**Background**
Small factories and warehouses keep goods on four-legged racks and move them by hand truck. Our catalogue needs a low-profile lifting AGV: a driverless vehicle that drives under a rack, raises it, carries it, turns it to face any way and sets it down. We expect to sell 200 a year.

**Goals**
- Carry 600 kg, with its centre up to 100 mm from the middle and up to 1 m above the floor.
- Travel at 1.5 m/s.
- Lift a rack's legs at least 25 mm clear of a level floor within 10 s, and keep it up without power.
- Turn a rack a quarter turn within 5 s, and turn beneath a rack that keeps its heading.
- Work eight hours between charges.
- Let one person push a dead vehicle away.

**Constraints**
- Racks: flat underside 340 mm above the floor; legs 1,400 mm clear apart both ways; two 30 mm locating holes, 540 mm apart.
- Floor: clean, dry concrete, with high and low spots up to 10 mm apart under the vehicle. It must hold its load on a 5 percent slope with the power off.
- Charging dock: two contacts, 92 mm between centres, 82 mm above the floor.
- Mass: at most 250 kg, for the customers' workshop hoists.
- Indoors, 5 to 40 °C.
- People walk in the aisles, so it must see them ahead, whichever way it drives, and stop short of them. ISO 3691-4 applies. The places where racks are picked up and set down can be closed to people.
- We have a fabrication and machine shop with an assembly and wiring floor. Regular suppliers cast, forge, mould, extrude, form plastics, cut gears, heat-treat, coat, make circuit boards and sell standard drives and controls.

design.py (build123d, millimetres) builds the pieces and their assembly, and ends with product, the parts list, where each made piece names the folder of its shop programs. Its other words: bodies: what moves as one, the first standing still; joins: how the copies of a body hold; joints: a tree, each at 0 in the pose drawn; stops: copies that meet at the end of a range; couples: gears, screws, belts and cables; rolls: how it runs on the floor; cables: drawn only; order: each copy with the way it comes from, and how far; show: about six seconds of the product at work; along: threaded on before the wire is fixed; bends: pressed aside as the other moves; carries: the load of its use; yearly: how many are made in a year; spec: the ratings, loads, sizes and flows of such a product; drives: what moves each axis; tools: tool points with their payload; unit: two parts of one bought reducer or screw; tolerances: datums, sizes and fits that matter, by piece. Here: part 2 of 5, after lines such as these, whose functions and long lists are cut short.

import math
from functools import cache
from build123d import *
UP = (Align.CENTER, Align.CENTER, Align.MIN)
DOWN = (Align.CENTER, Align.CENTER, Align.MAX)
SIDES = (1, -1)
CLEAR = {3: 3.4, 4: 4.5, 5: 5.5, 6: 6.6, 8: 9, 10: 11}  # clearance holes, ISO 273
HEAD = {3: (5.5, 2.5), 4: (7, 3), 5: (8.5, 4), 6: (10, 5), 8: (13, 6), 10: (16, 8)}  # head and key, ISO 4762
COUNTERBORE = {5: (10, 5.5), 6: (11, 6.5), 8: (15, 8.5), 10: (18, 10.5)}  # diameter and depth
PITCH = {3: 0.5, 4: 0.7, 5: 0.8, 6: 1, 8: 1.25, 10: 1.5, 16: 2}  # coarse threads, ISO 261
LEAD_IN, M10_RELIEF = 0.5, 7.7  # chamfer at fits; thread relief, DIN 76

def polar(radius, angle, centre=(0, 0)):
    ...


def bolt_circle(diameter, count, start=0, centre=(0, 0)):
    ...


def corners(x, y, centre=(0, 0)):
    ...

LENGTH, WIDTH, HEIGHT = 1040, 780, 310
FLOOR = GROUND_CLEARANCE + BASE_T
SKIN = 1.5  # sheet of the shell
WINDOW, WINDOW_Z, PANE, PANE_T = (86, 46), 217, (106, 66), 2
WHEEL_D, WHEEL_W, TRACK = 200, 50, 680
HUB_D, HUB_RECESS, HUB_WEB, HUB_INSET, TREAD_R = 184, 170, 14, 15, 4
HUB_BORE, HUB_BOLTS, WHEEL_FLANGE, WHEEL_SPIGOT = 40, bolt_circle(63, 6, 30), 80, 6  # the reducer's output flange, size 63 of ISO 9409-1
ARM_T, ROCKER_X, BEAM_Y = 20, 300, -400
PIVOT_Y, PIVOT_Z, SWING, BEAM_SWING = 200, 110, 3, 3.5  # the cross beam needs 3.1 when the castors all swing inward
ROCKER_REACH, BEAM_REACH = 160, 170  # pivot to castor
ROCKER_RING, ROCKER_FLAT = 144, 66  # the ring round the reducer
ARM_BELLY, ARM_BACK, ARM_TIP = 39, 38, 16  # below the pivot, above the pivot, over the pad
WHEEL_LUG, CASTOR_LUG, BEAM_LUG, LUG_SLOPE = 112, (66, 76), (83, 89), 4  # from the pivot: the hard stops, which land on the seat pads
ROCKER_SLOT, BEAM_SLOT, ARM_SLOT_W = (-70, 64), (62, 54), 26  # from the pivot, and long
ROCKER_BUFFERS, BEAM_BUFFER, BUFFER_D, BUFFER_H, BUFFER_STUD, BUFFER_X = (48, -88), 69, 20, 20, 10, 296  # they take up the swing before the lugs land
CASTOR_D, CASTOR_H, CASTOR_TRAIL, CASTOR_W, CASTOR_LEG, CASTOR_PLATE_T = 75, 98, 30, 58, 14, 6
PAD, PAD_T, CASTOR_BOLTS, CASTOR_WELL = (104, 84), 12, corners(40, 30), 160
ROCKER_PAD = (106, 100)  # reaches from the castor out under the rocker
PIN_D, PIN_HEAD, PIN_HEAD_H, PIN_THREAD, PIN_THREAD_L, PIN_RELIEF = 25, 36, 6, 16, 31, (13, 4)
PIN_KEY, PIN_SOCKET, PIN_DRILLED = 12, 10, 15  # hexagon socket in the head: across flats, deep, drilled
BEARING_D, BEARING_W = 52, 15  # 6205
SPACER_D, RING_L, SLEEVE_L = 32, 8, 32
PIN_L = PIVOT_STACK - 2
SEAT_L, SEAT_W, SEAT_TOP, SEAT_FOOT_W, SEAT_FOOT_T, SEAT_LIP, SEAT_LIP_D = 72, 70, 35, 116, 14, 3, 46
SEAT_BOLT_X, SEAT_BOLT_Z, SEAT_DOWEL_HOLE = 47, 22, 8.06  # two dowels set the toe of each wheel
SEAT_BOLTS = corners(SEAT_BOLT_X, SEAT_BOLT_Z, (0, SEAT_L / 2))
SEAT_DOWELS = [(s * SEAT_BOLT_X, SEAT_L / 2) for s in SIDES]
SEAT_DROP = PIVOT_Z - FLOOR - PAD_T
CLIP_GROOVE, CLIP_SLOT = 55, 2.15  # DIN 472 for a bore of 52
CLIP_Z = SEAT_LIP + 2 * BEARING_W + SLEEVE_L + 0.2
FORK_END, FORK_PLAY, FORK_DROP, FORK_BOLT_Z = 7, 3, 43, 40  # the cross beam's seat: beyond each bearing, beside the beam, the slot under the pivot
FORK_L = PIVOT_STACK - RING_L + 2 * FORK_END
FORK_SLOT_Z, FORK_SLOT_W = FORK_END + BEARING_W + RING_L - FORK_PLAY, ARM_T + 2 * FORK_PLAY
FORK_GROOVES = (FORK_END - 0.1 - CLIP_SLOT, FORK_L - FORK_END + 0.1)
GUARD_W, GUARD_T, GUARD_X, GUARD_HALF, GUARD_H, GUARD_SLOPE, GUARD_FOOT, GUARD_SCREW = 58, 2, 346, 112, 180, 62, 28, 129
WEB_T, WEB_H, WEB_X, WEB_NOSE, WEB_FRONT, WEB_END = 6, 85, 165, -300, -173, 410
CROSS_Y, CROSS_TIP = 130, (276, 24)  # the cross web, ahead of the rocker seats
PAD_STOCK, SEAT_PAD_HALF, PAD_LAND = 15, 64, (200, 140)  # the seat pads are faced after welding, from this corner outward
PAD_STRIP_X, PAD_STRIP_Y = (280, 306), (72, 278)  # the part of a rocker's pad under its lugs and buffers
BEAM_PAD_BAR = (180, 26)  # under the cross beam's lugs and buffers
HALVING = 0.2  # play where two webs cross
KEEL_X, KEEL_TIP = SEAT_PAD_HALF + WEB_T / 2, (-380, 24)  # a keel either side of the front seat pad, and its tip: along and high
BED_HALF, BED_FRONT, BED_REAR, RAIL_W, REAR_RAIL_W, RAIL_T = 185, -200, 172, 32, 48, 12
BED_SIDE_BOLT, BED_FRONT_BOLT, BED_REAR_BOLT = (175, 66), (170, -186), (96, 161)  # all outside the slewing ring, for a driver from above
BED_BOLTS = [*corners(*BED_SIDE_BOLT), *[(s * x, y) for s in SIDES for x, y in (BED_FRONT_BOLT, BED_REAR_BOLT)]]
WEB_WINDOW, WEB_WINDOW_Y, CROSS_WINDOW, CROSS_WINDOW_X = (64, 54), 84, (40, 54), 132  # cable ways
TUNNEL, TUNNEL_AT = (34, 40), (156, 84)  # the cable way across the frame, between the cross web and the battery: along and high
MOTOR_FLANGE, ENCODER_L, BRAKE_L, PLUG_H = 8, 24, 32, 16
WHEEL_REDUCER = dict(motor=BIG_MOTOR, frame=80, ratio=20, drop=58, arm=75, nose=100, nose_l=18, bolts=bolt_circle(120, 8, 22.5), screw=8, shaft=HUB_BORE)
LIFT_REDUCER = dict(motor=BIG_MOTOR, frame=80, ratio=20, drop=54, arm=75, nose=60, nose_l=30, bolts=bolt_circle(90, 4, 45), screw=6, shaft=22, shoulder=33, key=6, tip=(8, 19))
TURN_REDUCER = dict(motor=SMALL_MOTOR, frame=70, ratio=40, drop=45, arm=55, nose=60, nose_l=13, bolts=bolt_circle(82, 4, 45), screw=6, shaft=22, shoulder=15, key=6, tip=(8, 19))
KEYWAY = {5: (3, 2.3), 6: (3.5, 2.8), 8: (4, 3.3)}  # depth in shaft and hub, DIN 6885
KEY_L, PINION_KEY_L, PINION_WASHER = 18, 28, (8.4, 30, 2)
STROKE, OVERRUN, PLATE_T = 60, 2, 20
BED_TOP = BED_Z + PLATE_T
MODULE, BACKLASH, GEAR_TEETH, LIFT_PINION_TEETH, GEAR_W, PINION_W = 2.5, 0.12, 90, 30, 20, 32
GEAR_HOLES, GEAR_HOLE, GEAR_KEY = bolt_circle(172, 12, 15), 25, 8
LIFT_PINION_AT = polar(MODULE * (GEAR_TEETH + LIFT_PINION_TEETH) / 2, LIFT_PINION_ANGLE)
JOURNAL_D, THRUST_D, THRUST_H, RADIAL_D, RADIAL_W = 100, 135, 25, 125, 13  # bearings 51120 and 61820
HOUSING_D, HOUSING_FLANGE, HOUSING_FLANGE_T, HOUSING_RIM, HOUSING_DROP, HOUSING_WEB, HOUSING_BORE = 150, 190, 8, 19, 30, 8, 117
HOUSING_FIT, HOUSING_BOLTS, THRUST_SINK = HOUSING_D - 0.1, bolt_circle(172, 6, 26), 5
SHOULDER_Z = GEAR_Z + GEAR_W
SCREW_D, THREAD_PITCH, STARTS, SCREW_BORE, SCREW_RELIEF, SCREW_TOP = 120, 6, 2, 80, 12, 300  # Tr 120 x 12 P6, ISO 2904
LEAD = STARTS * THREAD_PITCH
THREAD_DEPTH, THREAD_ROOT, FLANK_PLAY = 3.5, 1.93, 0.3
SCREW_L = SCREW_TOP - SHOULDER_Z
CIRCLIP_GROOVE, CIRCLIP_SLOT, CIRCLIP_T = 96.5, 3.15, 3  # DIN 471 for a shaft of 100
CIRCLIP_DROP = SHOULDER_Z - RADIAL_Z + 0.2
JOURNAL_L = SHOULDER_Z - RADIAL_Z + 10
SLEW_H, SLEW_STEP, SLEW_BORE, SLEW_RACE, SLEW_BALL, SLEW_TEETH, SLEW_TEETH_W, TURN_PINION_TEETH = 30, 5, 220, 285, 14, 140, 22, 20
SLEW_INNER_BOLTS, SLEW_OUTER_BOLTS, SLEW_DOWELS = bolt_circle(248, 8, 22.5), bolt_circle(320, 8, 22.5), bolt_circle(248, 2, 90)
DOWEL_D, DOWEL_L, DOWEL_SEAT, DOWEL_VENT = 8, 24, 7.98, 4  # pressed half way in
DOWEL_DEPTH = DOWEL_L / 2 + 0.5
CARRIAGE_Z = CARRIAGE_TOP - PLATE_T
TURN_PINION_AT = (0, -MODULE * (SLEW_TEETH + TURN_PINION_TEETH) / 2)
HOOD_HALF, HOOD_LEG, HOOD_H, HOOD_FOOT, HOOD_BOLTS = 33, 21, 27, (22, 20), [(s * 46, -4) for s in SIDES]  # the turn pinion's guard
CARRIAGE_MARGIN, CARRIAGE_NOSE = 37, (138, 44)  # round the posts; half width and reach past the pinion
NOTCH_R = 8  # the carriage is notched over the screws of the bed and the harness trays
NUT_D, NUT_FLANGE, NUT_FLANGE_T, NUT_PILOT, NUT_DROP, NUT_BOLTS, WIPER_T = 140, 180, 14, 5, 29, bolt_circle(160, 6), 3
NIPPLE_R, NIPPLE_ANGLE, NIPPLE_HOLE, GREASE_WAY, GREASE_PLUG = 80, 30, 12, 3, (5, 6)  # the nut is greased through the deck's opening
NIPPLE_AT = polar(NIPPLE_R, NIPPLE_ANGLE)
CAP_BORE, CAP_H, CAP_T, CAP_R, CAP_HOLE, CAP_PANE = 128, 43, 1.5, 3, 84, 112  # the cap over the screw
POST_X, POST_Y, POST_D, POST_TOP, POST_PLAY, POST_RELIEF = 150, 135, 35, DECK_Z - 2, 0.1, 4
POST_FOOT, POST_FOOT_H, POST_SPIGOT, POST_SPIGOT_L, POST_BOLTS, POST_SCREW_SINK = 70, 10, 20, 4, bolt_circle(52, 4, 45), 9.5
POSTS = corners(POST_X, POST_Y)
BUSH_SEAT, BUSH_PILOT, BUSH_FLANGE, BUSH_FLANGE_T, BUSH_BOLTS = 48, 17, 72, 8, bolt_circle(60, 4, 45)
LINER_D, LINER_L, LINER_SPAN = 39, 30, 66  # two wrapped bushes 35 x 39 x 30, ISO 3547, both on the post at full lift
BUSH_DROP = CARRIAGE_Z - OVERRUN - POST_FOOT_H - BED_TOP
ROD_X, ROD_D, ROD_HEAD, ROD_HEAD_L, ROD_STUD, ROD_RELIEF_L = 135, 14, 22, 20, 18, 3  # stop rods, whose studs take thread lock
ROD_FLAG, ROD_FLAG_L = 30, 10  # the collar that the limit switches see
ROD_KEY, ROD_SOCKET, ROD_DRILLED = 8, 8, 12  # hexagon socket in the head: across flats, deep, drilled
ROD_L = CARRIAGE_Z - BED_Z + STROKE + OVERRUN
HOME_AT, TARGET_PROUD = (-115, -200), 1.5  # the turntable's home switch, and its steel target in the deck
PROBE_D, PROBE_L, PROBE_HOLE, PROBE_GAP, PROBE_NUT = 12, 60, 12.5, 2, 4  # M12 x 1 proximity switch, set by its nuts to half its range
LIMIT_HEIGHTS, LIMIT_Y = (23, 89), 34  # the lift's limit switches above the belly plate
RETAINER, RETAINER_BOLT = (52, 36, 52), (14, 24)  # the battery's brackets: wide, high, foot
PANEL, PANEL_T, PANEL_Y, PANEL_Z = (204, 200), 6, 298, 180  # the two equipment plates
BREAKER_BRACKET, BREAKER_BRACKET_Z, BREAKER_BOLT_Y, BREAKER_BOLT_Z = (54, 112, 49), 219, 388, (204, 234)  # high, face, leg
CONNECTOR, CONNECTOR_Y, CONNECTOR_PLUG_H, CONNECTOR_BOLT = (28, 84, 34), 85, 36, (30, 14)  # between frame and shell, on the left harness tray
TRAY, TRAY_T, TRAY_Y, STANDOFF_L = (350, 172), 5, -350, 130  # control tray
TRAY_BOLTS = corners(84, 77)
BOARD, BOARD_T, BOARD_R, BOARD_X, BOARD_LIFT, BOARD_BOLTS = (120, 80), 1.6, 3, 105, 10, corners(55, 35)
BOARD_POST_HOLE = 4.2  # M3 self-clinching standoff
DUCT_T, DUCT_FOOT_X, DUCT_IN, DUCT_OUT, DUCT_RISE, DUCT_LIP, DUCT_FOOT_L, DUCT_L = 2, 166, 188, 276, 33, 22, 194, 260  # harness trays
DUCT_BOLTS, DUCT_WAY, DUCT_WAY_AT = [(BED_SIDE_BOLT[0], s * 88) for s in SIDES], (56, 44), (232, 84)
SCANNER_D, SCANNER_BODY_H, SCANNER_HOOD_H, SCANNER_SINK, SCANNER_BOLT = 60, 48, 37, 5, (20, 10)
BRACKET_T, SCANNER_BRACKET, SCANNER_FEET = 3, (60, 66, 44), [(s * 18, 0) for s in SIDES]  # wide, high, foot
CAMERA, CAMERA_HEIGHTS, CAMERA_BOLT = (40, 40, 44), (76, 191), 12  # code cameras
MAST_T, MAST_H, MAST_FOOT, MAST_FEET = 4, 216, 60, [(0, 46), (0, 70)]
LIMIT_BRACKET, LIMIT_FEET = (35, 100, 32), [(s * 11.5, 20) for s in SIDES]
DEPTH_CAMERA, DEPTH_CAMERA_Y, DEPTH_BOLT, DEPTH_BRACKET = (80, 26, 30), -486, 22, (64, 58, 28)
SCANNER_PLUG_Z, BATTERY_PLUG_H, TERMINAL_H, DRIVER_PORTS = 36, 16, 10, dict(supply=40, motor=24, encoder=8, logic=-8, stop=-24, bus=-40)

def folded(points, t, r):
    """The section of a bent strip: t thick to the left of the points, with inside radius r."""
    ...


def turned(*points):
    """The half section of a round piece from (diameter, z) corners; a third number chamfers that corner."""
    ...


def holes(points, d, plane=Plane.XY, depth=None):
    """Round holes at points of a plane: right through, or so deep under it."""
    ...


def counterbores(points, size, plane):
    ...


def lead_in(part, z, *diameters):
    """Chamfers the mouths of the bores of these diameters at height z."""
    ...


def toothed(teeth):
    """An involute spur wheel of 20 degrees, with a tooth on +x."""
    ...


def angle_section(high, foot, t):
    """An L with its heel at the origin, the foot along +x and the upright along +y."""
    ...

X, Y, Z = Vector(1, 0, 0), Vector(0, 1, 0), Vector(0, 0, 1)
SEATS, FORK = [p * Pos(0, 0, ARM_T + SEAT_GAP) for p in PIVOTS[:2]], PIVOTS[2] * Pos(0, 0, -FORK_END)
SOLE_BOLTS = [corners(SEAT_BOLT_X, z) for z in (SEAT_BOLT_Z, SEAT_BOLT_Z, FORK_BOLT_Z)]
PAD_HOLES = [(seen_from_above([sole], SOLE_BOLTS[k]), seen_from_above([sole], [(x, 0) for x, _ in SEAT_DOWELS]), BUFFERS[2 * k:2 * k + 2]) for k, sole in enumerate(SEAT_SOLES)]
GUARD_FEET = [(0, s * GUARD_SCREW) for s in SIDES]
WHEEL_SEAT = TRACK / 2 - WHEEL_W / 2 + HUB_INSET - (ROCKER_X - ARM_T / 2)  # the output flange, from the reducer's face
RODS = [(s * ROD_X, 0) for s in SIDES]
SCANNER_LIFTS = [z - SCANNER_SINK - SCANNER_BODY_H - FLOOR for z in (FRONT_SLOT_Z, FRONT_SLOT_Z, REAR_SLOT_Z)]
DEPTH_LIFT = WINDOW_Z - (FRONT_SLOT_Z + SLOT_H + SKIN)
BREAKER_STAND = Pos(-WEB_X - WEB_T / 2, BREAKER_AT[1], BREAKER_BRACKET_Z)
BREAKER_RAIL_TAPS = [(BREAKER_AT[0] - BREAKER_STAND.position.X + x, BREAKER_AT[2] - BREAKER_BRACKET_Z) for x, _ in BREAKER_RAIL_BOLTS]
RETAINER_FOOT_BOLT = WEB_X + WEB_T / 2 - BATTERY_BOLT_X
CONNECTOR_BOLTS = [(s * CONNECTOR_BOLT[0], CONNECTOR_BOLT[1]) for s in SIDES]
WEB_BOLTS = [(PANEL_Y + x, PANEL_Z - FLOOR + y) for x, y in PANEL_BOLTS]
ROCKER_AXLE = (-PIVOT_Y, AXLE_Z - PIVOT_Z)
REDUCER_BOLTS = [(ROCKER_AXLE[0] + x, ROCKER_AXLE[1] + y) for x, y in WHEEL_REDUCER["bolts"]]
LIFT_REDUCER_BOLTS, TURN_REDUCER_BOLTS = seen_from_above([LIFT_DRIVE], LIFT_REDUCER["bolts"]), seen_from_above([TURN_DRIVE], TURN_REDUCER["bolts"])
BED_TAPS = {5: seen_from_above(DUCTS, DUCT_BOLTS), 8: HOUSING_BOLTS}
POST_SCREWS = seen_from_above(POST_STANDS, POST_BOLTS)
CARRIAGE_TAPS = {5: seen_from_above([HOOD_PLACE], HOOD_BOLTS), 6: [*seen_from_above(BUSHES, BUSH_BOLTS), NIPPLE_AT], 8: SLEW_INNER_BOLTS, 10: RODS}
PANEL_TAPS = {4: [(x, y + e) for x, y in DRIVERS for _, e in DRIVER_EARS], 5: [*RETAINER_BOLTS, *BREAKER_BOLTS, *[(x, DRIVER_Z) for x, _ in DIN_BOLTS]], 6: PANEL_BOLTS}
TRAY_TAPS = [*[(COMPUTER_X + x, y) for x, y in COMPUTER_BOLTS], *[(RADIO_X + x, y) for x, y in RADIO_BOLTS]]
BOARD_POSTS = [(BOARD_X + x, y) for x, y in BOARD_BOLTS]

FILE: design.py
def make_long_web():
    start = WEB_NOSE + WEB_T / 2
    with BuildPart() as web:
        with BuildSketch() as flat:
            with Locations((start, 0)):
                Rectangle(WEB_END - start, WEB_H, align=Align.MIN)
            fillet(flat.vertices().sort_by_distance((WEB_END, WEB_H))[0], 8)
            with Locations((WEB_WINDOW_Y, WEB_H / 2)):
                RectangleRounded(*WEB_WINDOW, 10, mode=Mode.SUBTRACT)
            with Locations((TUNNEL_AT[0], TUNNEL_AT[1] - FLOOR)):
                RectangleRounded(*TUNNEL, 8, mode=Mode.SUBTRACT)
            with Locations((CROSS_Y, 0)):
                Rectangle(WEB_T + HALVING, WEB_H + HALVING, mode=Mode.SUBTRACT)  # halved over the cross web
        extrude(amount=WEB_T)
        holes(WEB_BOLTS, CLEAR[6])
    return web.part


def make_cross_web():
    edge = [(CROSS_TIP[0], 0), CROSS_TIP, (BED_HALF - 5, WEB_H)]
    with BuildPart() as web:
        with BuildSketch() as flat:
            Polygon(*edge, *[(-x, y) for x, y in edge[::-1]], align=None)
            fillet([v for v in flat.vertices() if 0 < v.Y < WEB_H], 4)
            with Locations(*[(s * WEB_X, WEB_H) for s in SIDES]):
                Rectangle(WEB_T + HALVING, WEB_H + HALVING, mode=Mode.SUBTRACT)
        extrude(amount=WEB_T)
    return web.part


def make_front_web():
    with BuildPart() as web:
        with BuildSketch():
            Rectangle(2 * WEB_X - WEB_T - HALVING, WEB_H, align=(Align.CENTER, Align.MIN))
            with Locations(*[(s * CROSS_WINDOW_X, WEB_H / 2) for s in SIDES]):
                RectangleRounded(*CROSS_WINDOW, 10, mode=Mode.SUBTRACT)
        extrude(amount=WEB_T)
    return web.part


def make_nose_web():
    """Ties the long webs' ends together, and takes the front axle's load from the keels."""
    with BuildPart() as web:
        with BuildSketch() as flat:
            Rectangle(2 * (BED_HALF - 5), WEB_H, align=(Align.CENTER, Align.MIN))
            fillet(flat.vertices().group_by(Axis.Y)[-1], 4)
            with Locations(*[(s * KEEL_X, 0) for s in SIDES]):
                Rectangle(WEB_T + HALVING, WEB_H + HALVING, mode=Mode.SUBTRACT)  # halved over the keels
        extrude(amount=WEB_T)
    return web.part


def make_front_keel():
    """It runs from the front web, under the bed frame, through the nose web and on along the seat pad."""
    root, knee = WEB_FRONT - WEB_T / 2, WEB_NOSE - 16
    with BuildPart() as keel:
        with BuildSketch() as flat:
            Polygon((KEEL_TIP[0], 0), (root, 0), (root, WEB_H), (knee, WEB_H), KEEL_TIP, align=None)
            fillet([v for v in flat.vertices() if v.Y > 0 and v.X < WEB_NOSE], 8)
            with Locations((WEB_NOSE, WEB_H)):
                Rectangle(WEB_T + HALVING, WEB_H + HALVING, mode=Mode.SUBTRACT)
        extrude(amount=WEB_T)
    return keel.part


def pad_holes(k):
    for points, d in zip(PAD_HOLES[k], (8, DOWEL_SEAT, 6)):
        holes(points, d)


def make_right_seat_pad():
    """Welded into the corner between the long web and the cross web, and left thick along them."""
    web, front, back = WEB_X + WEB_T / 2, CROSS_Y + WEB_T / 2, PIVOT_Y + SEAT_PAD_HALF
    (inner, outer), (nose, tail) = PAD_STRIP_X, PAD_STRIP_Y
    with BuildPart() as pad:
        with BuildSketch() as flat:
            Polygon((web, front), (inner, front), (inner, nose), (outer, nose), (outer, tail), (inner + 6, tail), (inner - 8, back), (web, back), align=None)
            fillet(flat.vertices().filter_by_position(Axis.X, web + 1, WIDTH), 4)
            chamfer(flat.vertices().sort_by_distance((web, front))[0], 6)  # clears the webs' weld
            with Locations(((web + inner) / 2, PIVOT_Y)):
                RectangleRounded(70, 50, 12, mode=Mode.SUBTRACT)  # welded round its inside too
        extrude(amount=PAD_STOCK)
        with BuildSketch(Plane.XY.offset(PAD_T)):
            with Locations(PAD_LAND):
                RectangleRounded(WIDTH, WIDTH, 10, align=Align.MIN)
            with Locations((inner, 0)):
                Rectangle(WIDTH, WIDTH, align=Align.MIN)
        extrude(amount=PAD_STOCK, mode=Mode.SUBTRACT)
        pad_holes(0)
    return pad.part


def make_left_seat_pad():
    with BuildPart() as pad:
        add(mirror(make_right_seat_pad(), about=Plane.YZ, mode=Mode.PRIVATE))
    return pad.part


def make_front_seat_pad():
    """Welded between the keels, against the nose web."""
    front, back = FORK.position.Y - 2, WEB_NOSE - WEB_T / 2
    with BuildPart() as pad:
        with BuildSketch() as flat:
            with Locations((0, BEAM_Y)):
                Rectangle(*BEAM_PAD_BAR)
            with Locations((0, front)):
                Rectangle(2 * SEAT_PAD_HALF, back - front, align=(Align.CENTER, Align.MIN))
            fillet(flat.vertices().filter_by_position(Axis.Y, front, back - 1), 4)
            chamfer(flat.vertices().group_by(Axis.Y)[-1], 6)  # clears the webs' welds
        extrude(amount=PAD_T)
        pad_holes(2)
    return pad.part


def make_bed_frame():
    with BuildPart() as frame:
        with BuildSketch():
            with Locations((0, (BED_FRONT + BED_REAR) / 2)):
                RectangleRounded(2 * BED_HALF, BED_REAR - BED_FRONT, 10)
            with Locations((0, BED_FRONT + RAIL_W)):
                RectangleRounded(2 * (BED_HALF - RAIL_W), BED_REAR - BED_FRONT - RAIL_W - REAR_RAIL_W, 6, align=(Align.CENTER, Align.MIN), mode=Mode.SUBTRACT)
        extrude(amount=RAIL_T)
        holes(BED_BOLTS, 8)
    return frame.part


# ======== Running gear: the three pivots share their pins, spacers and bearings

PAD_UNDER, PAD_OVER = CASTOR_H - PIVOT_Z, CASTOR_H + PAD_T - PIVOT_Z


def lug_sole(reach, swing=SWING):
    """A point of a lug, which lies flat on the seat pad at the end of the swing."""
    a = math.radians(swing)
    return (reach, (abs(reach) * math.sin(a) - SEAT_DROP) / math.cos(a))


def castor_end(reach, half, lug, swing=SWING):
    """An arm's edge from its belly, over its lug and round the notch that takes the castor pad, to its back."""
    return [(lug[0] - LUG_SLOPE, -ARM_BELLY), *[lug_sole(x, swing) for x in lug], (reach - half, PAD_UNDER), (reach - half, PAD_OVER), (reach + half - 14, PAD_OVER),
            (reach + half - 14, PAD_OVER + ARM_TIP), (reach - half, ARM_BACK)]


def make_rocker():
    axle = ROCKER_AXLE
    with BuildPart() as rocker:
        with BuildSketch() as flat:
            with Locations(axle):
                Circle(ROCKER_RING / 2)
                Rectangle(ROCKER_RING + 1, 2 * ROCKER_FLAT, mode=Mode.INTERSECT)
            Polygon(lug_sole(axle[0]), lug_sole(-WHEEL_LUG), (2 * LUG_SLOPE - WHEEL_LUG, -ARM_BELLY), *castor_end(ROCKER_REACH, ROCKER_PAD[1] / 2, CASTOR_LUG), (axle[0], ARM_BACK), align=None)
            fillet(flat.vertices().filter_by_position(Axis.X, axle[0] + 40, CASTOR_LUG[0] - 1), 6)
            fillet(flat.vertices().filter_by_position(Axis.Y, PAD_OVER + 1, ARM_BACK).filter_by_position(Axis.X, 0, LENGTH), 8)
            with Locations((ROCKER_SLOT[0], 0)):
                SlotOverall(ROCKER_SLOT[1], ARM_SLOT_W, mode=Mode.SUBTRACT)
        extrude(amount=ARM_T / 2, both=True)
        holes([(0, 0)], PIN_D)
        holes([axle], WHEEL_REDUCER["nose"])
        holes(REDUCER_BOLTS, CLEAR[8])
        for s in SIDES:
            lead_in(rocker.part, s * ARM_T / 2, PIN_D, WHEEL_REDUCER["nose"])
    return rocker.part


def make_cross_beam():
    edge = castor_end(BEAM_REACH, PAD[1] / 2, BEAM_LUG, BEAM_SWING)
    with BuildPart() as beam:
        with BuildSketch() as flat:
            Polygon(*edge, *[(-x, y) for x, y in edge[::-1]], align=None)
            fillet(flat.vertices().filter_by_position(Axis.Y, PAD_OVER + 1, ARM_BACK), 8)
            fillet(flat.vertices().filter_by_position(Axis.X, 1 - BEAM_LUG[0], BEAM_LUG[0] - 1), 6)
            with Locations(*[(s * BEAM_SLOT[0], 0) for s in SIDES]):
                SlotOverall(BEAM_SLOT[1], ARM_SLOT_W, mode=Mode.SUBTRACT)
        extrude(amount=ARM_T / 2, both=True)
        holes([(0, 0)], PIN_D)
        lead_in(beam.part, ARM_T / 2, PIN_D)
    return beam.part


ROCKER_PAD_TAPS = [(y, x) for x, y in CASTOR_BOLTS]


def make_rocker_pad():
    """The castor's axis is its origin, and the rocker lies toward +x."""
    with BuildPart() as pad:
        with BuildSketch():
            with Locations(((ROCKER_PAD[0] - PAD[1]) / 2, 0)):
                RectangleRounded(*ROCKER_PAD, 12)
        extrude(amount=PAD_T)
        holes(ROCKER_PAD_TAPS, 8)
    return pad.part


def make_castor_pad():
    with BuildPart() as pad:
        with BuildSketch():
            RectangleRounded(*PAD, 12)
        extrude(amount=PAD_T)
        holes(CASTOR_BOLTS, 8)
    return pad.part


def seat_outline():
    foot = SEAT_FOOT_T - SEAT_DROP
    half = [(SEAT_FOOT_W / 2, -SEAT_DROP), (SEAT_FOOT_W / 2, foot), (SEAT_W / 2 + 3, foot), (SEAT_W / 2, foot + 3), (SEAT_W / 2, SEAT_TOP - 18), (SEAT_W / 2 - 18, SEAT_TOP)]
    return [*half, *[(-x, y) for x, y in half[::-1]]]


def make_pivot_seat():
    """Cut from an extrusion. The bearings go in from z = SEAT_L, against the lip."""
    with BuildPart() as seat:
        with BuildSketch():
            Polygon(*seat_outline(), align=None)
        extrude(amount=SEAT_L)
        holes([(0, 0)], SEAT_LIP_D)
        holes([(0, 0)], BEARING_D, Plane.XY.offset(SEAT_L), SEAT_L - SEAT_LIP)
        holes([(0, 0)], CLIP_GROOVE, Plane.XY.offset(CLIP_Z + CLIP_SLOT), CLIP_SLOT)
        lead_in(seat.part, SEAT_L, BEARING_D)
        holes(SEAT_BOLTS, CLEAR[8], Plane.XZ)
        holes(SEAT_DOWELS, SEAT_DOWEL_HOLE, Plane.XZ)
    return seat.part


FORK_BOLTS, FORK_DOWELS = [(x, FORK_L / 2 + z) for x, z in SOLE_BOLTS[2]], [(x, FORK_L / 2) for x, _ in SEAT_DOWELS]


def make_fork_seat():
    """Cut from the same extrusion. The cross beam swings in its slot, between the two bearings, which go in from either end."""
    with BuildPart() as seat:
        with BuildSketch():
            Polygon(*seat_outline(), align=None)
        extrude(amount=FORK_L)
        with Locations((0, -FORK_DROP, FORK_SLOT_Z)):
            Box(SEAT_FOOT_W, SEAT_FOOT_W, FORK_SLOT_W, align=(Align.CENTER, Align.MIN, Align.MIN), mode=Mode.SUBTRACT)
        holes([(0, 0)], BEARING_D)
        for z in FORK_GROOVES:
            holes([(0, 0)], CLIP_GROOVE, Plane.XY.offset(z + CLIP_SLOT), CLIP_SLOT)
        for z in (0, FORK_L):
            lead_in(seat.part, z, BEARING_D)
        holes(FORK_BOLTS, CLEAR[8], Plane.XZ)
        holes(FORK_DOWELS, SEAT_DOWEL_HOLE, Plane.XZ)
    return seat.part


def make_pivot_pin():
    d, end, neck, start = PIN_D - 0.01, PIN_L + PIN_THREAD_L, PIN_RELIEF[0], PIN_L + PIN_RELIEF[1]
    with BuildPart() as pin:
        revolve(turned((0, -PIN_HEAD_H), (PIN_HEAD, -PIN_HEAD_H, 1), (PIN_HEAD, 0), (d, 0), (d, PIN_L, 1), (neck, PIN_L), (neck, start), (PIN_THREAD, start), (PIN_THREAD, end, 1.5), (0, end)))
        holes([(0, 0)], PIN_KEY, Plane.XY.offset(PIN_DRILLED - PIN_HEAD_H), PIN_DRILLED)
        hex_socket(PIN_KEY, PIN_SOCKET - PIN_HEAD_H, PIN_SOCKET)
    return pin.part


def spacer(length):
    with BuildPart() as tube:
        revolve(turned((PIN_D + 0.2, 0), (SPACER_D, 0), (SPACER_D, length, LEAD_IN), (PIN_D + 0.2, length, LEAD_IN)))
    return tube.part


def make_pivot_ring():
    return spacer(RING_L)


def make_pivot_sleeve():
    return spacer(SLEEVE_L)


def make_wheel_hub():
    web = HUB_INSET + HUB_WEB
    with BuildPart() as hub:
        revolve(turned((HUB_BORE, HUB_INSET, LEAD_IN), (HUB_RECESS - 6, HUB_INSET), (HUB_RECESS, HUB_INSET - 3), (HUB_RECESS, 0, 1), (HUB_D, 0), (HUB_D, WHEEL_W), (HUB_RECESS, WHEEL_W, 1),
                       (HUB_RECESS, web + 3), (HUB_RECESS - 6, web), (HUB_BORE, web, LEAD_IN)))
        holes(HUB_BOLTS, CLEAR[8])
    return hub.part


def make_wheel_tread():
    with BuildPart() as tread:
        revolve(turned((HUB_D, 0), (WHEEL_D, 0), (WHEEL_D, WHEEL_W), (HUB_D, WHEEL_W)))
        fillet(tread.edges().filter_by(GeomType.CIRCLE).group_by(SortBy.RADIUS)[-1], TREAD_R)
    return tread.part


def make_wheel_guard():
    half = [(GUARD_HALF + GUARD_FOOT, 0), (GUARD_HALF, 0), (GUARD_HALF, GUARD_H - GUARD_SLOPE), (GUARD_HALF - GUARD_SLOPE, GUARD_H)]
    with BuildPart() as guard:
        with BuildSketch(Plane.YZ):
            add(folded([*[(-y, z) for y, z in half], *half[::-1]], GUARD_T, GUARD_T))
        extrude(amount=GUARD_W / 2, both=True)
        holes(GUARD_FEET, CLEAR[5])
    return guard.part


# ======== Lift: a hollow screw turns in a bronze nut under the carriage


def make_lift_bed():
    top = Plane.XY.offset(PLATE_T)
    with BuildPart() as bed:
        with BuildSketch():
            with Locations((0, (BED_FRONT + BED_REAR) / 2)):
                RectangleRounded(2 * BED_HALF, BED_REAR - BED_FRONT, 12)
        extrude(amount=PLATE_T)
        holes([(0, 0)], HOUSING_D)
        holes([LIFT_PINION_AT], LIFT_REDUCER["nose"])
        holes(RODS, ROD_D + 2)
        holes(POSTS, POST_SPIGOT, top, POST_SPIGOT_L + 0.5)
        holes(POST_SCREWS, CLEAR[8])
        holes(POST_SCREWS, COUNTERBORE[8][0], Plane.XY.offset(POST_SCREW_SINK), POST_SCREW_SINK)
        counterbores(BED_BOLTS, 8, top)
        counterbores(LIFT_REDUCER_BOLTS, LIFT_REDUCER["screw"], top)
        for size, points in BED_TAPS.items():
            holes(points, size)
        lead_in(bed.part, PLATE_T, HOUSING_D, POST_SPIGOT)
        lead_in(bed.part, 0, LIFT_REDUCER["nose"])
    return bed.part


def make_bearing_housing():
    """The thrust bearing lies in its top, the radial bearing goes in from below; z = 0 seats on the bed."""
    d, web = HOUSING_FIT, -THRUST_SINK - HOUSING_WEB
    with BuildPart() as housing:
        revolve(turned((RADIAL_D, -HOUSING_DROP, 1), (d, -HOUSING_DROP, 1), (d, 0), (HOUSING_FLANGE, 0), (HOUSING_FLANGE, HOUSING_FLANGE_T, LEAD_IN), (HOUSING_D, HOUSING_FLANGE_T),
                       (HOUSING_D, HOUSING_RIM, LEAD_IN), (THRUST_D + 1, HOUSING_RIM, 1), (THRUST_D + 1, -THRUST_SINK), (HOUSING_BORE, -THRUST_SINK), (HOUSING_BORE, web), (RADIAL_D, web)))
        holes(HOUSING_BOLTS, CLEAR[8])
    return housing.part


def thread_groove(floor_r, mouth_r, width, z):
    """One turn of a 30 degree trapezoidal groove that starts on +x at height z."""
    mouth = width / 2 + abs(mouth_r - floor_r) * math.tan(math.radians(15))
    with BuildPart() as groove:
        with BuildLine():
            Helix(LEAD, LEAD, floor_r, center=(0, 0, z))
        with BuildSketch(Plane.XZ):
            Polygon(*[(floor_r, z - width / 2), (mouth_r, z - mouth), (mouth_r, z + mouth), (floor_r, z + width / 2)][::1 if mouth_r > floor_r else -1], align=None)
        sweep(is_frenet=True)
    return groove.part


def key_seat(radius, width, z, length=KEY_L):
    with BuildSketch(Plane((radius - KEYWAY[width][0], 0, z), x_dir=Z, z_dir=X)) as seat:
        SlotOverall(length, width)
    extrude(seat.sketch, amount=width, mode=Mode.SUBTRACT)


GROOVE_AT = SCREW_RELIEF - LEAD  # where the first of the screw's two grooves crosses +x
NUT_GROOVE_AT = (GROOVE_AT + THREAD_PITCH / 2 + SHOULDER_Z - CARRIAGE_Z) % THREAD_PITCH  # the nut's, opposite the screw's ridge
GREASE_DROP = THREAD_PITCH - (NUT_GROOVE_AT + LEAD * NIPPLE_ANGLE / 360) % THREAD_PITCH  # the grease way meets the floor of a groove
GREASE_MOUTH = Plane((*polar(NUT_FLANGE / 2, NIPPLE_ANGLE), -GREASE_DROP), x_dir=Z, z_dir=polar(1, NIPPLE_ANGLE))  # on the nut's rim
GREASE_REACH, GREASE_WIDE = (NUT_FLANGE - SCREW_D) / 2 + 2, NUT_FLANGE / 2 - NIPPLE_R + 4
SCREW_ROOT, NUT_BORE, NUT_ROOT = SCREW_D - 2 * THREAD_DEPTH, SCREW_D - THREAD_PITCH, SCREW_D + 1
SCREW_NECK, JOURNAL_FIT = SCREW_ROOT - 1, JOURNAL_D - 0.01


def screw_blank():
    """z = 0 is the shoulder that rests on the gear."""
    d, relief = JOURNAL_FIT, SCREW_NECK
    with BuildPart() as blank:
        revolve(turned((SCREW_BORE, -JOURNAL_L, LEAD_IN), (d, -JOURNAL_L, 1), (d, -CIRCLIP_DROP - CIRCLIP_SLOT), (CIRCLIP_GROOVE, -CIRCLIP_DROP - CIRCLIP_SLOT), (CIRCLIP_GROOVE, -CIRCLIP_DROP), (d, -CIRCLIP_DROP),
                       (d, 0), (relief, 0), (relief, SCREW_RELIEF), (SCREW_D, SCREW_RELIEF), (SCREW_D, SCREW_L, 4), (SCREW_BORE, SCREW_L, LEAD_IN)))
    return blank.part


def make_lift_screw():
    with BuildPart() as screw:
        add(screw_blank())
        turn = thread_groove(SCREW_ROOT / 2, SCREW_D / 2 + 0.5, THREAD_ROOT, GROOVE_AT)
        for k in range(int((SCREW_L - GROOVE_AT) / THREAD_PITCH) + 2):
            add(Pos(0, 0, k * THREAD_PITCH) * turn, mode=Mode.SUBTRACT)
        key_seat(JOURNAL_FIT / 2, GEAR_KEY, -GEAR_W / 2)
    return screw.part

def nut_blank():
    """z = 0 is the flange's face under the carriage."""
    with BuildPart() as blank:
        revolve(turned((NUT_BORE, -NUT_DROP, 2), (NUT_D, -NUT_DROP, LEAD_IN), (NUT_D, -NUT_FLANGE_T), (NUT_FLANGE, -NUT_FLANGE_T, LEAD_IN), (NUT_FLANGE, 0), (NUT_D - 0.1, 0),
                       (NUT_D - 0.1, NUT_PILOT, 1), (NUT_BORE, NUT_PILOT, 2)))
    return blank.part


def make_lift_nut():
    with BuildPart() as nut:
        add(nut_blank())
        turn = thread_groove(NUT_ROOT / 2, NUT_BORE / 2 - 0.5, THREAD_ROOT + FLANK_PLAY, NUT_GROOVE_AT)
        for k in range(-int((NUT_DROP + LEAD) / THREAD_PITCH) - 2, 2):
            add(Pos(0, 0, k * THREAD_PITCH) * turn, mode=Mode.SUBTRACT)
        holes(NUT_BOLTS, 8)
        holes([NIPPLE_AT], GREASE_WAY, depth=GREASE_DROP)  # grease goes down, and in to the thread
        holes([(0, 0)], GREASE_WAY, GREASE_MOUTH, GREASE_REACH)
        holes([(0, 0)], GREASE_PLUG[0] - PITCH[GREASE_PLUG[0]], GREASE_MOUTH, GREASE_WIDE)
        holes([(0, 0)], GREASE_PLUG[0], GREASE_MOUTH, GREASE_PLUG[1] + 3)
    return nut.part


def make_screw_cap():
    """Shuts the screw off from the deck's opening. It is drawn as it is spun, upside down, with the inside of its top at z = 0."""
    with BuildPart() as cap:
        with BuildSketch(Plane.XZ):
            add(folded([(NUT_FLANGE / 2, CAP_H), (CAP_BORE / 2, CAP_H), (CAP_BORE / 2, 0), (CAP_HOLE / 2, 0)], CAP_T, CAP_R))
        revolve()
        holes(NUT_BOLTS, CLEAR[8])
        holes([polar(NIPPLE_R, -NIPPLE_ANGLE)], NIPPLE_HOLE)
    return cap.part


def make_cap_window():
    """The upper code camera looks through it."""
    with BuildPart() as pane:
        Cylinder(CAP_PANE / 2, PANE_T, align=UP)
    return pane.part


def make_wiper():
    with BuildPart() as felt:
        Cylinder(NUT_D / 2 - 1, WIPER_T, align=UP)
        holes([(0, 0)], SCREW_D - 1)  # it hugs the crests, and keeps the grease off the gear
    return felt.part


def spur_gear(teeth, width, bore, key, windows=()):
    with BuildPart() as gear:
        extrude(toothed(teeth), amount=width)
        holes([(0, 0)], bore)
        lead_in(gear.part, 0, bore)
        lead_in(gear.part, width, bore)
        Box(bore / 2 + KEYWAY[key][1], key, width, align=(Align.MIN, Align.CENTER, Align.MIN), mode=Mode.SUBTRACT)
        if windows:
            holes(windows, GEAR_HOLE)
    return gear.part


def make_lift_gear():
    return spur_gear(GEAR_TEETH, GEAR_W, JOURNAL_D, GEAR_KEY, GEAR_HOLES)


def make_lift_pinion():
    return spur_gear(LIFT_PINION_TEETH, PINION_W, LIFT_REDUCER["shaft"], LIFT_REDUCER["key"])


def make_turn_pinion():
    return spur_gear(TURN_PINION_TEETH, PINION_W, TURN_REDUCER["shaft"], TURN_REDUCER["key"])


def make_guide_post():
    """Its flange is the lower hard stop; z = 0 seats on the bed."""
    d, top, spigot = POST_D - POST_PLAY, POST_TOP - BED_TOP, POST_SPIGOT - 0.02
    neck = d - 1 + POST_RELIEF
    with BuildPart() as post:
        revolve(turned((0, -POST_SPIGOT_L), (spigot, -POST_SPIGOT_L, LEAD_IN), (spigot, 0), (POST_FOOT, 0), (POST_FOOT, POST_FOOT_H, 1), (neck, POST_FOOT_H),
                       (neck, POST_FOOT_H + POST_RELIEF / 2), (d, POST_FOOT_H + POST_RELIEF / 2), (d, top, 1), (0, top)))
        with Locations((0, 0, POST_FOOT_H + POST_RELIEF / 2)):
            Torus(neck / 2, POST_RELIEF / 2, mode=Mode.SUBTRACT)  # a round relief for the grinding wheel
        holes(POST_BOLTS, 8)
    return post.part


def make_guide_bush():
    """A steel sleeve for two dry-running liners. Its pilot fits the carriage; z = 0 is the flange's face."""
    d, shoulder = BUSH_SEAT - 0.02, LINER_SPAN - BUSH_DROP
    with BuildPart() as bush:
        revolve(turned((LINER_D, -BUSH_DROP, LEAD_IN), (BUSH_SEAT, -BUSH_DROP, LEAD_IN), (BUSH_SEAT, -BUSH_FLANGE_T), (BUSH_FLANGE, -BUSH_FLANGE_T, LEAD_IN), (BUSH_FLANGE, 0), (d, 0),
                       (d, BUSH_PILOT, 1), (POST_D + 2, BUSH_PILOT), (POST_D + 2, shoulder), (LINER_D, shoulder)))
        holes(BUSH_BOLTS, CLEAR[6])
    return bush.part


def make_stop_rod():
    """Hangs from the carriage at z = 0. Its head is the upper hard stop, and the collar on it the limit switches' flag:
    each switch comes on 2 before its end of the stroke, and stays on up to the hard stop."""
    end = -ROD_L - ROD_HEAD_L
    with BuildPart() as rod:
        revolve(turned((0, end), (ROD_FLAG, end, LEAD_IN), (ROD_FLAG, end + ROD_FLAG_L), (ROD_HEAD, end + ROD_FLAG_L), (ROD_HEAD, -ROD_L), (ROD_D, -ROD_L), (ROD_D, 0),
                       (M10_RELIEF, 0), (M10_RELIEF, ROD_RELIEF_L), (10, ROD_RELIEF_L), (10, ROD_STUD, 1), (0, ROD_STUD)))
        holes([(0, 0)], ROD_KEY, Plane.XY.offset(end + ROD_DRILLED), ROD_DRILLED)
        hex_socket(ROD_KEY, end + ROD_SOCKET, ROD_SOCKET)
    return rod.part


def make_carriage():
    nose, side = TURN_PINION_AT[1] - CARRIAGE_NOSE[1], CARRIAGE_NOSE[0]
    bolt, tray = BED_SIDE_BOLT[1], DUCT_BOLTS[0][1]
    with BuildPart() as carriage:
        with BuildSketch() as flat:
            RectangleRounded(2 * (POST_X + CARRIAGE_MARGIN), 2 * (POST_Y + CARRIAGE_MARGIN), CARRIAGE_MARGIN)
            Polygon((-side, -POST_Y), (-side, HOME_AT[1] - 20), (-CARRIAGE_NOSE[1], nose), (CARRIAGE_NOSE[1], nose), (side, -POST_Y), align=None)
            fillet(flat.vertices().filter_by_position(Axis.Y, nose - 1, -POST_Y - 1).filter_by_position(Axis.X, -side - 1, side + 1), 10)
            with Locations(*corners(POST_X + CARRIAGE_MARGIN, (tray + bolt) / 2)):
                RectangleRounded(2 * (POST_X + CARRIAGE_MARGIN - BED_SIDE_BOLT[0] + NOTCH_R), tray - bolt + 2 * NOTCH_R, NOTCH_R, mode=Mode.SUBTRACT)
            with Locations(*[(s * BED_REAR_BOLT[0], POST_Y + CARRIAGE_MARGIN) for s in SIDES]):
                SlotCenterToCenter(2 * (POST_Y + CARRIAGE_MARGIN - BED_REAR_BOLT[1]), 2 * NOTCH_R, rotation=90, mode=Mode.SUBTRACT)
        extrude(amount=PLATE_T)
        holes([(0, 0)], NUT_D)
        holes([TURN_PINION_AT], TURN_REDUCER["nose"])
        holes(POSTS, BUSH_SEAT)
        holes(NUT_BOLTS, CLEAR[8])
        holes(SLEW_DOWELS, DOWEL_SEAT, Plane.XY.offset(PLATE_T), DOWEL_DEPTH)
        holes(SLEW_DOWELS, DOWEL_D - 0.2, Plane.XY.offset(PLATE_T), DOWEL_DEPTH + 1)
        holes(SLEW_DOWELS, DOWEL_VENT)
        holes([HOME_AT], PROBE_HOLE)
        counterbores(TURN_REDUCER_BOLTS, TURN_REDUCER["screw"], Plane.XY.offset(PLATE_T))
        for size, points in CARRIAGE_TAPS.items():
            holes(points, size)
        lead_in(carriage.part, 0, NUT_D, BUSH_SEAT, TURN_REDUCER["nose"])
    return carriage.part


# ======== Brackets and trays


def bracket(size, t, feet, upright, upright_d, heel=0, way=1):
    """A bent angle. Its upright stands on y = heel to heel + t; its foot runs toward +y (way 1) or -y."""
    wide, high, foot = size
    with BuildPart() as angle:
        extrude(Plane((0, heel + t * (way < 0), 0), x_dir=way * Y, z_dir=way * X) * angle_section(high, foot, t), amount=wide / 2, both=True)
        if feet:
            holes(feet, CLEAR[5])
        holes(upright, upright_d, Plane.XZ)
    return angle.part


def make_pinion_guard():
    """A U round the turn pinion. Its legs end under 5 from the ring's teeth, so that no finger gets into the mesh while the deck is up."""
    knee = 2 * SKIN
    with BuildPart() as guard:
        with BuildSketch(Plane.XY.offset(knee)):
            add(folded([(HOOD_HALF, HOOD_LEG), (HOOD_HALF, -HOOD_HALF), (-HOOD_HALF, -HOOD_HALF), (-HOOD_HALF, HOOD_LEG)], SKIN, SKIN))
        extrude(amount=HOOD_H - knee)
        with BuildSketch(Plane.XZ.offset(-HOOD_BOLTS[0][1])):
            with Locations((HOOD_HALF, 0)):
                add(angle_section(HOOD_H, HOOD_FOOT[0], SKIN))
            mirror(about=Plane.YZ)
        extrude(amount=HOOD_FOOT[1] / 2, both=True)
        holes(HOOD_BOLTS, CLEAR[5])
    return guard.part


def make_scanner_bracket():
    bolts = [(s * SCANNER_BOLT[0], lift + SCANNER_BOLT[1]) for s in SIDES for lift in SCANNER_LIFTS[1:]]
    return bracket(SCANNER_BRACKET, BRACKET_T, SCANNER_FEET, bolts, CLEAR[4], SCANNER_D / 2, -1)


def make_camera_mast():
    bolts = [(0, z + s * CAMERA_BOLT) for z in CAMERA_HEIGHTS for s in SIDES]
    return bracket((CAMERA[0], MAST_H, MAST_FOOT), MAST_T, MAST_FEET, bolts, CLEAR[4], CAMERA[1] / 2)


def make_limit_bracket():
    return bracket(LIMIT_BRACKET, BRACKET_T, LIMIT_FEET, [(0, z) for z in LIMIT_HEIGHTS], PROBE_HOLE)


def make_depth_camera_bracket():
    return bracket(DEPTH_BRACKET, BRACKET_T, (), [(s * DEPTH_BOLT, DEPTH_LIFT) for s in SIDES], CLEAR[4])


def make_battery_retainer():
    return bracket(RETAINER, BRACKET_T, [(0, RETAINER_FOOT_BOLT)], [(s * RETAINER_BOLT[0], RETAINER_BOLT[1]) for s in SIDES], CLEAR[6])


def make_breaker_bracket():
    """Its leg lies on the left equipment plate at x = 0, and its face, at y = 0, carries the breakers' rail.
    It stands over the rear slot's roof, so it is unscrewed and laid on the battery, wired as it is, before the shell is lifted."""
    high, face, leg = BREAKER_BRACKET
    heel = BREAKER_STAND.position
    with BuildPart() as angle:
        with BuildSketch():
            add(folded([(face, 0), (0, 0), (0, -leg)], BRACKET_T, BRACKET_T))
        extrude(amount=high / 2, both=True)
        holes([(BREAKER_BOLT_Y - heel.Y, z - heel.Z) for z in BREAKER_BOLT_Z], CLEAR[5], Plane.YZ)
        holes(BREAKER_RAIL_TAPS, 5, Plane.XZ)
    return angle.part


def make_equipment_plate():
    """Carries the servo drivers, and spreads their heat, on one side, and the top-hat rail on the other."""
    with BuildPart() as plate:
        with BuildSketch():
            RectangleRounded(*PANEL, 8)
        extrude(amount=PANEL_T)
        for size, points in PANEL_TAPS.items():
            holes(points, size)
    return plate.part


def make_control_tray():
    with BuildPart() as tray:
        with BuildSketch():
            RectangleRounded(*TRAY, 8)
        extrude(amount=TRAY_T)
        holes(TRAY_BOLTS, CLEAR[6])
        holes(TRAY_TAPS, 4)
        holes(BOARD_POSTS, BOARD_POST_HOLE)
    return tray.part


def make_harness_tray():
    shelf = DUCT_IN + DUCT_T
    with BuildPart() as tray:
        with BuildSketch(Plane.XZ):
            add(folded([(DUCT_FOOT_X, 0), (DUCT_IN, 0), (DUCT_IN, DUCT_RISE), (DUCT_OUT, DUCT_RISE), (DUCT_OUT, DUCT_RISE + DUCT_LIP)], DUCT_T, DUCT_T))
        extrude(amount=DUCT_L / 2, both=True)
        with Locations(*[(shelf + DUCT_T, s * (DUCT_L + DUCT_FOOT_L) / 2, 0) for s in SIDES]):
            Box(DUCT_OUT, DUCT_L, DUCT_L, align=(Align.MAX, Align.CENTER, Align.CENTER), mode=Mode.SUBTRACT)  # clears the posts
        with BuildSketch():
            with Locations(*[(DUCT_WAY_AT[0], s * DUCT_WAY_AT[1]) for s in SIDES]):
                RectangleRounded(*DUCT_WAY, 10)
            with Locations(*corners(28, 36, (DUCT_WAY_AT[0], 0))):
                SlotOverall(10, 4, rotation=90)  # for cable ties
        extrude(amount=DUCT_L, mode=Mode.SUBTRACT)
        holes(DUCT_BOLTS, CLEAR[5])
        holes([(y - CONNECTOR_Y, DUCT_RISE + DUCT_T + z) for y, z in CONNECTOR_BOLTS], CLEAR[4], Plane.YZ.offset(DUCT_OUT), DUCT_T)
    return tray.part


def make_io_board():
    with BuildPart() as board:
        with BuildSketch():
            RectangleRounded(*BOARD, BOARD_R)
        extrude(amount=BOARD_T)
        holes(BOARD_BOLTS, 3.2)
    return board.part


# ======== Bought drives and bearings


def motor_section(motor):
    """The square frame, with its corners cut back to pass the screws."""
    across = motor["circle"] - HEAD[motor["screw"]][0] - 3
    with BuildSketch() as section:
        Rectangle(motor["frame"], motor["frame"])
        Rectangle(across, across, rotation=45, mode=Mode.INTERSECT)
    return section.sketch


def motor_plugs(motor):
    """Where the power and brake cable and the encoder cable leave."""
    return [(0, motor["frame"] / 2 + PLUG_H, -motor["length"] + z) for z in (ENCODER_L + BRAKE_L / 2, ENCODER_L / 2)]


def motor_key_z(motor):
    return motor["reach"] - KEY_L / 2 - 3


def stator_end(motor):
    return -motor["length"] + ENCODER_L + BRAKE_L


def make_servo_stator(motor):
    with BuildPart() as case:
        with BuildSketch():
            RectangleRounded(motor["frame"], motor["frame"], 5)
        extrude(amount=-MOTOR_FLANGE)
        holes(bolt_circle(motor["circle"], 4, 45), CLEAR[motor["screw"]])
        extrude(motor_section(motor), amount=stator_end(motor))
        Cylinder(motor["pilot"] / 2 - 0.01, 3, align=UP)
        holes([(0, 0)], motor["shaft"] + 0.05)
        holes([(0, 0)], 0.6 * motor["frame"] + 1, Plane.XY.offset(-MOTOR_FLANGE - 4), -stator_end(motor) - MOTOR_FLANGE - 12)
    return case.part


def make_servo_brake(motor):
    with BuildPart() as brake:
        extrude(Pos(0, 0, stator_end(motor)) * motor_section(motor), amount=-BRAKE_L)
        with Locations(motor_plugs(motor)[0]):
            Box(22, PLUG_H, 24, align=(Align.CENTER, Align.MAX, Align.CENTER))
        holes([(0, 0)], motor["shaft"] + 1)
        holes([(0, 0)], 0.7 * motor["frame"] + 1, Plane.XY.offset(stator_end(motor) - 5), 6)  # the friction disc runs here
    return brake.part


def make_servo_encoder(motor):
    with BuildPart() as cap:
        extrude(Pos(0, 0, -motor["length"]) * motor_section(motor), amount=ENCODER_L)
        chamfer(cap.edges().group_by(Axis.Z)[0], 2)
        with Locations(motor_plugs(motor)[1]):
            Box(16, PLUG_H, 16, align=(Align.CENTER, Align.MAX, Align.CENTER))
        holes([(0, 0)], 0.6 * motor["frame"], Plane.XY.offset(ENCODER_L - motor["length"]), 14)
    return cap.part


def make_servo_rotor(motor):
    d, back, tail = motor["shaft"], stator_end(motor), ENCODER_L - motor["length"]
    magnets, disc, code = (k * motor["frame"] for k in (0.6, 0.7, 0.5))
    with BuildPart() as rotor:
        revolve(turned((0, tail - 8), (code, tail - 8), (code, tail - 6), (d, tail - 6), (d, back - 10.5), (disc, back - 10.5), (disc, back - 5.5), (d, back - 5.5), (d, back + 8.1), (magnets, back + 8.1),
                       (magnets, -MOTOR_FLANGE - 4.1), (d, -MOTOR_FLANGE - 4.1), (d, motor["reach"], LEAD_IN), (0, motor["reach"])))
        key_seat(d / 2, motor["key"], motor_key_z(motor))
    return rotor.part


def reducer_inside(reducer):
    """Diameters of the input hub, the output shaft and its bevel wheel, and the height of the wheel's underside."""
    frame = reducer["frame"]
    return 0.4 * frame, 0.375 * frame, 0.8 * frame, 0.2 * frame + 1 - reducer["drop"]


def input_plane(reducer):
    return Plane((reducer["arm"], 0, -reducer["drop"]), x_dir=Y, z_dir=X)


def make_reducer_case(reducer):
    """z = 0 is the mounting face, the output points up, the motor goes on toward +x."""
    motor, flange = reducer["motor"], input_plane(reducer)
    frame, (hub, shaft, wheel, under) = reducer["frame"], reducer_inside(reducer)
    with BuildPart() as case:
        with BuildSketch():
            RectangleRounded(frame, frame, 6)
        extrude(amount=-reducer["drop"] - frame / 2)
        with BuildSketch(flange):
            RectangleRounded(frame, frame, 5)
        extrude(amount=-14)
        with BuildSketch(flange):
            Circle(0.42 * frame)
        extrude(amount=-reducer["arm"])
        if "key" not in reducer:
            with BuildSketch():
                Circle(ROCKER_RING / 2 - 2)
                Rectangle(ROCKER_RING, 2 * ROCKER_FLAT, mode=Mode.INTERSECT)
            extrude(amount=-12)
        revolve(turned((0, 0), (reducer["nose"] - 0.02, 0), (reducer["nose"] - 0.02, reducer["nose_l"], 1), (0, reducer["nose_l"])))
        holes(reducer["bolts"], reducer["screw"], depth=14)
        holes(bolt_circle(motor["circle"], 4, 45), motor["screw"], flange, 14)
        holes([(0, 0)], motor["pilot"], flange, 4)
        holes([(0, 0)], hub + 0.05, flange, reducer["arm"])
        holes([(0, 0)], hub + 7, flange.offset(-11.9), 6.2)
        holes([(0, 0)], shaft + 0.05, Plane.XY.offset(reducer["nose_l"]), reducer["nose_l"] + reducer["drop"] + frame / 2 - 5)
        holes([(0, 0)], wheel + 2, Plane.XY.offset(under + 8.1), 8.2)
    return case.part


def make_reducer_input(reducer):
    """The keyed input hub, about the motor's axis; z = 0 is the motor's face."""
    motor, (hub, shaft, _, _) = reducer["motor"], reducer_inside(reducer)
    tip = reducer["arm"] - shaft / 2 - 1
    with BuildPart() as pinion:
        revolve(turned((motor["shaft"], 5, LEAD_IN), (hub, 5), (hub, 12), (hub + 6, 12), (hub + 6, 18), (hub, 18), (hub, tip, 3), (0, tip), (0, motor["reach"] + 1), (motor["shaft"], motor["reach"] + 1)))
        Box(motor["shaft"] / 2 + KEYWAY[motor["key"]][1], motor["key"], motor["reach"] + 1, align=(Align.MIN, Align.CENTER, Align.MIN), mode=Mode.SUBTRACT)
    return pinion.part


def make_reducer_output(reducer):
    _, shaft, wheel, under = reducer_inside(reducer)
    foot = 6 - reducer["drop"] - reducer["frame"] / 2
    inside = [(0, foot), (shaft, foot), (shaft, under), (wheel, under), (wheel, under + 8), (shaft, under + 8)]
    with BuildPart() as output:
        if "key" in reducer:
            end = reducer["shoulder"] + PINION_W  # flush with the pinion, so that the washer lies on both
            revolve(turned(*inside, (shaft, reducer["shoulder"]), (reducer["shaft"], reducer["shoulder"]), (reducer["shaft"], end, LEAD_IN), (0, end)))
            key_seat(reducer["shaft"] / 2, reducer["key"], end - PINION_W / 2, PINION_KEY_L)
            holes([(0, 0)], reducer["tip"][0], Plane.XY.offset(end), reducer["tip"][1])
        else:
            back, end = reducer["nose_l"] + 1, WHEEL_SEAT + WHEEL_SPIGOT
            revolve(turned(*inside, (shaft, back), (WHEEL_FLANGE, back), (WHEEL_FLANGE, WHEEL_SEAT, 1), (reducer["shaft"] - 0.02, WHEEL_SEAT), (reducer["shaft"] - 0.02, end, 1), (0, end)))
            holes(HUB_BOLTS, 8, Plane.XY.offset(WHEEL_SEAT), 16)
    return output.part


def make_key(width, length=KEY_L):
    with BuildPart() as key:
        with BuildSketch():
            SlotOverall(length, width)
        extrude(amount=min(width, 7))
    return key.part


def make_ring(bore, outside, width):
    """A plain ring: a washer, or one ring of a sealed bearing."""
    with BuildPart() as ring:
        revolve(turned((bore, 0), (outside, 0), (outside, width), (bore, width)))
    return ring.part


def make_bearing_inner(bore, outside, width):
    land = bore + 0.32 * (outside - bore)
    with BuildPart() as ring:
        revolve(turned((bore, 0, 0.5), (land, 0), (land, width / 3), (land + 3, width / 2), (land, 2 * width / 3), (land, width), (bore, width, 0.5)))
    return ring.part


def make_bearing_outer(bore, outside, width):
    """With its balls and seals, which stand back from the faces."""
    seal, land = bore + 0.32 * (outside - bore) + 0.1, bore + 0.68 * (outside - bore)
    with BuildPart() as ring:
        revolve(turned((seal, 0.3), (land, 0.3), (land, 0), (outside, 0, 0.5), (outside, width, 0.5), (land, width), (land, width - 0.3), (seal, width - 0.3),
                       (seal, 2 * width / 3), (seal + 3, width / 2), (seal, width / 3)))
    return ring.part


def make_ball_cage(circle, ball, count, cage):
    with BuildPart() as balls:
        Cylinder(circle / 2 + cage[0] / 2, cage[1])
        holes([(0, 0)], circle - cage[0])
        with PolarLocations(circle / 2, count):
            Sphere(ball / 2)
    return balls.part


def slew_race():
    with Locations((0, 0, (SLEW_H + SLEW_STEP) / 2)):
        Torus(SLEW_RACE / 2, SLEW_BALL / 2 + 0.03, mode=Mode.SUBTRACT)


def make_slew_inner():
    with BuildPart() as ring:
        revolve(turned((SLEW_BORE, 0, 1), (SLEW_RACE - 3, 0), (SLEW_RACE - 3, SLEW_H), (SLEW_BORE, SLEW_H, 1)))
        slew_race()
        counterbores(SLEW_INNER_BOLTS, 8, Plane.XY.offset(SLEW_H))
        holes(SLEW_DOWELS[:1], DOWEL_D)
        with BuildSketch():
            with Locations(SLEW_DOWELS[1]):
                SlotOverall(DOWEL_D + 2, DOWEL_D, rotation=90)  # the second dowel only clocks the ring
        extrude(amount=SLEW_H, mode=Mode.SUBTRACT)
    return ring.part


def make_slew_outer():
    top = SLEW_STEP + SLEW_H
    with BuildPart() as ring:
        extrude(Pos(0, 0, SLEW_STEP) * toothed(SLEW_TEETH), amount=SLEW_TEETH_W)
        with Locations((0, 0, top)):
            Cylinder(MODULE * (SLEW_TEETH - 4) / 2, SLEW_H, align=DOWN)
        holes([(0, 0)], SLEW_RACE + 3)
        slew_race()
        holes(SLEW_OUTER_BOLTS, 8, Plane.XY.offset(top), 20)
    return ring.part


def make_castor_plate():
    with BuildPart() as plate:
        with BuildSketch():
            RectangleRounded(PAD[0] - 4, PAD[1] - 4, 10)
        extrude(amount=-CASTOR_PLATE_T)
        holes(CASTOR_BOLTS, CLEAR[8])
        revolve(turned((0, -CASTOR_PLATE_T), (30, -CASTOR_PLATE_T), (30, -11), (50, -11), (50, -16), (0, -16)))  # the inner race
    return plate.part


CASTOR_AXLE = (0, CASTOR_TRAIL, CASTOR_D / 2 - CASTOR_H)


def make_castor_fork():
    _, trail, axle = CASTOR_AXLE
    with BuildPart() as fork:
        revolve(turned((30.1, -CASTOR_PLATE_T - 0.05), (72, -CASTOR_PLATE_T - 0.05, 1), (72, -21, 2), (0, -21), (0, -16.05), (50.1, -16.05), (50.1, -10.95), (30.1, -10.95)))
        with BuildSketch(Plane.YZ):
            Polygon((-26, -20), (trail - 10, axle - 8), (trail + 13, axle), (trail + 2, -20), align=None)
            with Locations((trail, axle)):
                Circle(14)
        extrude(amount=CASTOR_LEG / 2 - 0.1, both=True)
        holes([(trail, axle)], 12.05, Plane.YZ)
    return fork.part


def make_castor_wheels():
    half = [(12, CASTOR_LEG / 2), (CASTOR_D, CASTOR_LEG / 2, 2), (CASTOR_D, CASTOR_W / 2, 2), (56, CASTOR_W / 2), (52, CASTOR_W / 2 - 4), (20, CASTOR_W / 2 - 4), (20, CASTOR_W / 2), (0, CASTOR_W / 2)]
    with BuildPart() as wheels:
        revolve(turned(*half, *[(p[0], -p[1], *p[2:]) for p in half[::-1]]))
    return wheels.part


def make_buffer():
    with BuildPart() as buffer:
        revolve(turned((0, -BUFFER_STUD), (6, -BUFFER_STUD, 0.6), (6, 0), (BUFFER_D, 0), (BUFFER_D, BUFFER_H), (0, BUFFER_H)))
    return buffer.part


# ======== Bought electrics


def make_scanner():
    with BuildPart() as scanner:
        with BuildSketch():
            RectangleRounded(SCANNER_D, SCANNER_D, 6)
        extrude(amount=SCANNER_BODY_H)
        top = SCANNER_BODY_H + SCANNER_HOOD_H
        revolve(turned((0, SCANNER_BODY_H), (SCANNER_D - 1, SCANNER_BODY_H), (SCANNER_D - 1, top, 1.5), (0, top)))
        holes([(s * SCANNER_BOLT[0], SCANNER_BOLT[1]) for s in SIDES], 4, Plane((0, SCANNER_D / 2, 0), x_dir=-X, z_dir=Y), 8)
        with BuildSketch(Plane.YZ.offset(SCANNER_D / 2)):
            with Locations((0, SCANNER_PLUG_Z)):
                Circle(7)
        extrude(amount=TERMINAL_H)  # M12 socket
    return scanner.part


def make_code_camera():
    """With its ring light round the lens; it looks along +z."""
    with BuildPart() as camera:
        Box(*CAMERA)
        fillet(camera.edges().filter_by(Axis.Z), 4)
        revolve(turned((0, CAMERA[2] / 2), (38, CAMERA[2] / 2), (38, CAMERA[2] / 2 + 10, 1), (22, CAMERA[2] / 2 + 10), (18, CAMERA[2] / 2 + 6), (0, CAMERA[2] / 2 + 6)))
        with Locations((9, -CAMERA[1] / 2, 0)):
            Box(12, 13, 20, align=(Align.CENTER, Align.MAX, Align.CENTER))  # angled plug
        holes([(0, s * CAMERA_BOLT) for s in SIDES], 4, Plane((0, CAMERA[1] / 2, 0), x_dir=-X, z_dir=Y), 8)
    return camera.part


def make_depth_camera():
    """Its back lies on y = 0."""
    with BuildPart() as camera:
        with BuildSketch(Plane.XZ):
            RectangleRounded(DEPTH_CAMERA[0], DEPTH_CAMERA[2], 8)
        extrude(amount=DEPTH_CAMERA[1])
        holes([(x, 0) for x in (-24, 0, 24)], 12, Plane.XZ.offset(DEPTH_CAMERA[1]), 2)
        holes([(s * DEPTH_BOLT, 0) for s in SIDES], 4, Plane((0, 0, 0), x_dir=X, z_dir=Y), 8)
    return camera.part


def make_proximity_switch():
    with BuildPart() as probe:
        revolve(turned((0, -PROBE_L), (8, -PROBE_L), (8, 3 - PROBE_L), (PROBE_D, 3 - PROBE_L), (PROBE_D, 0, 0.5), (0, 0)))
    return probe.part
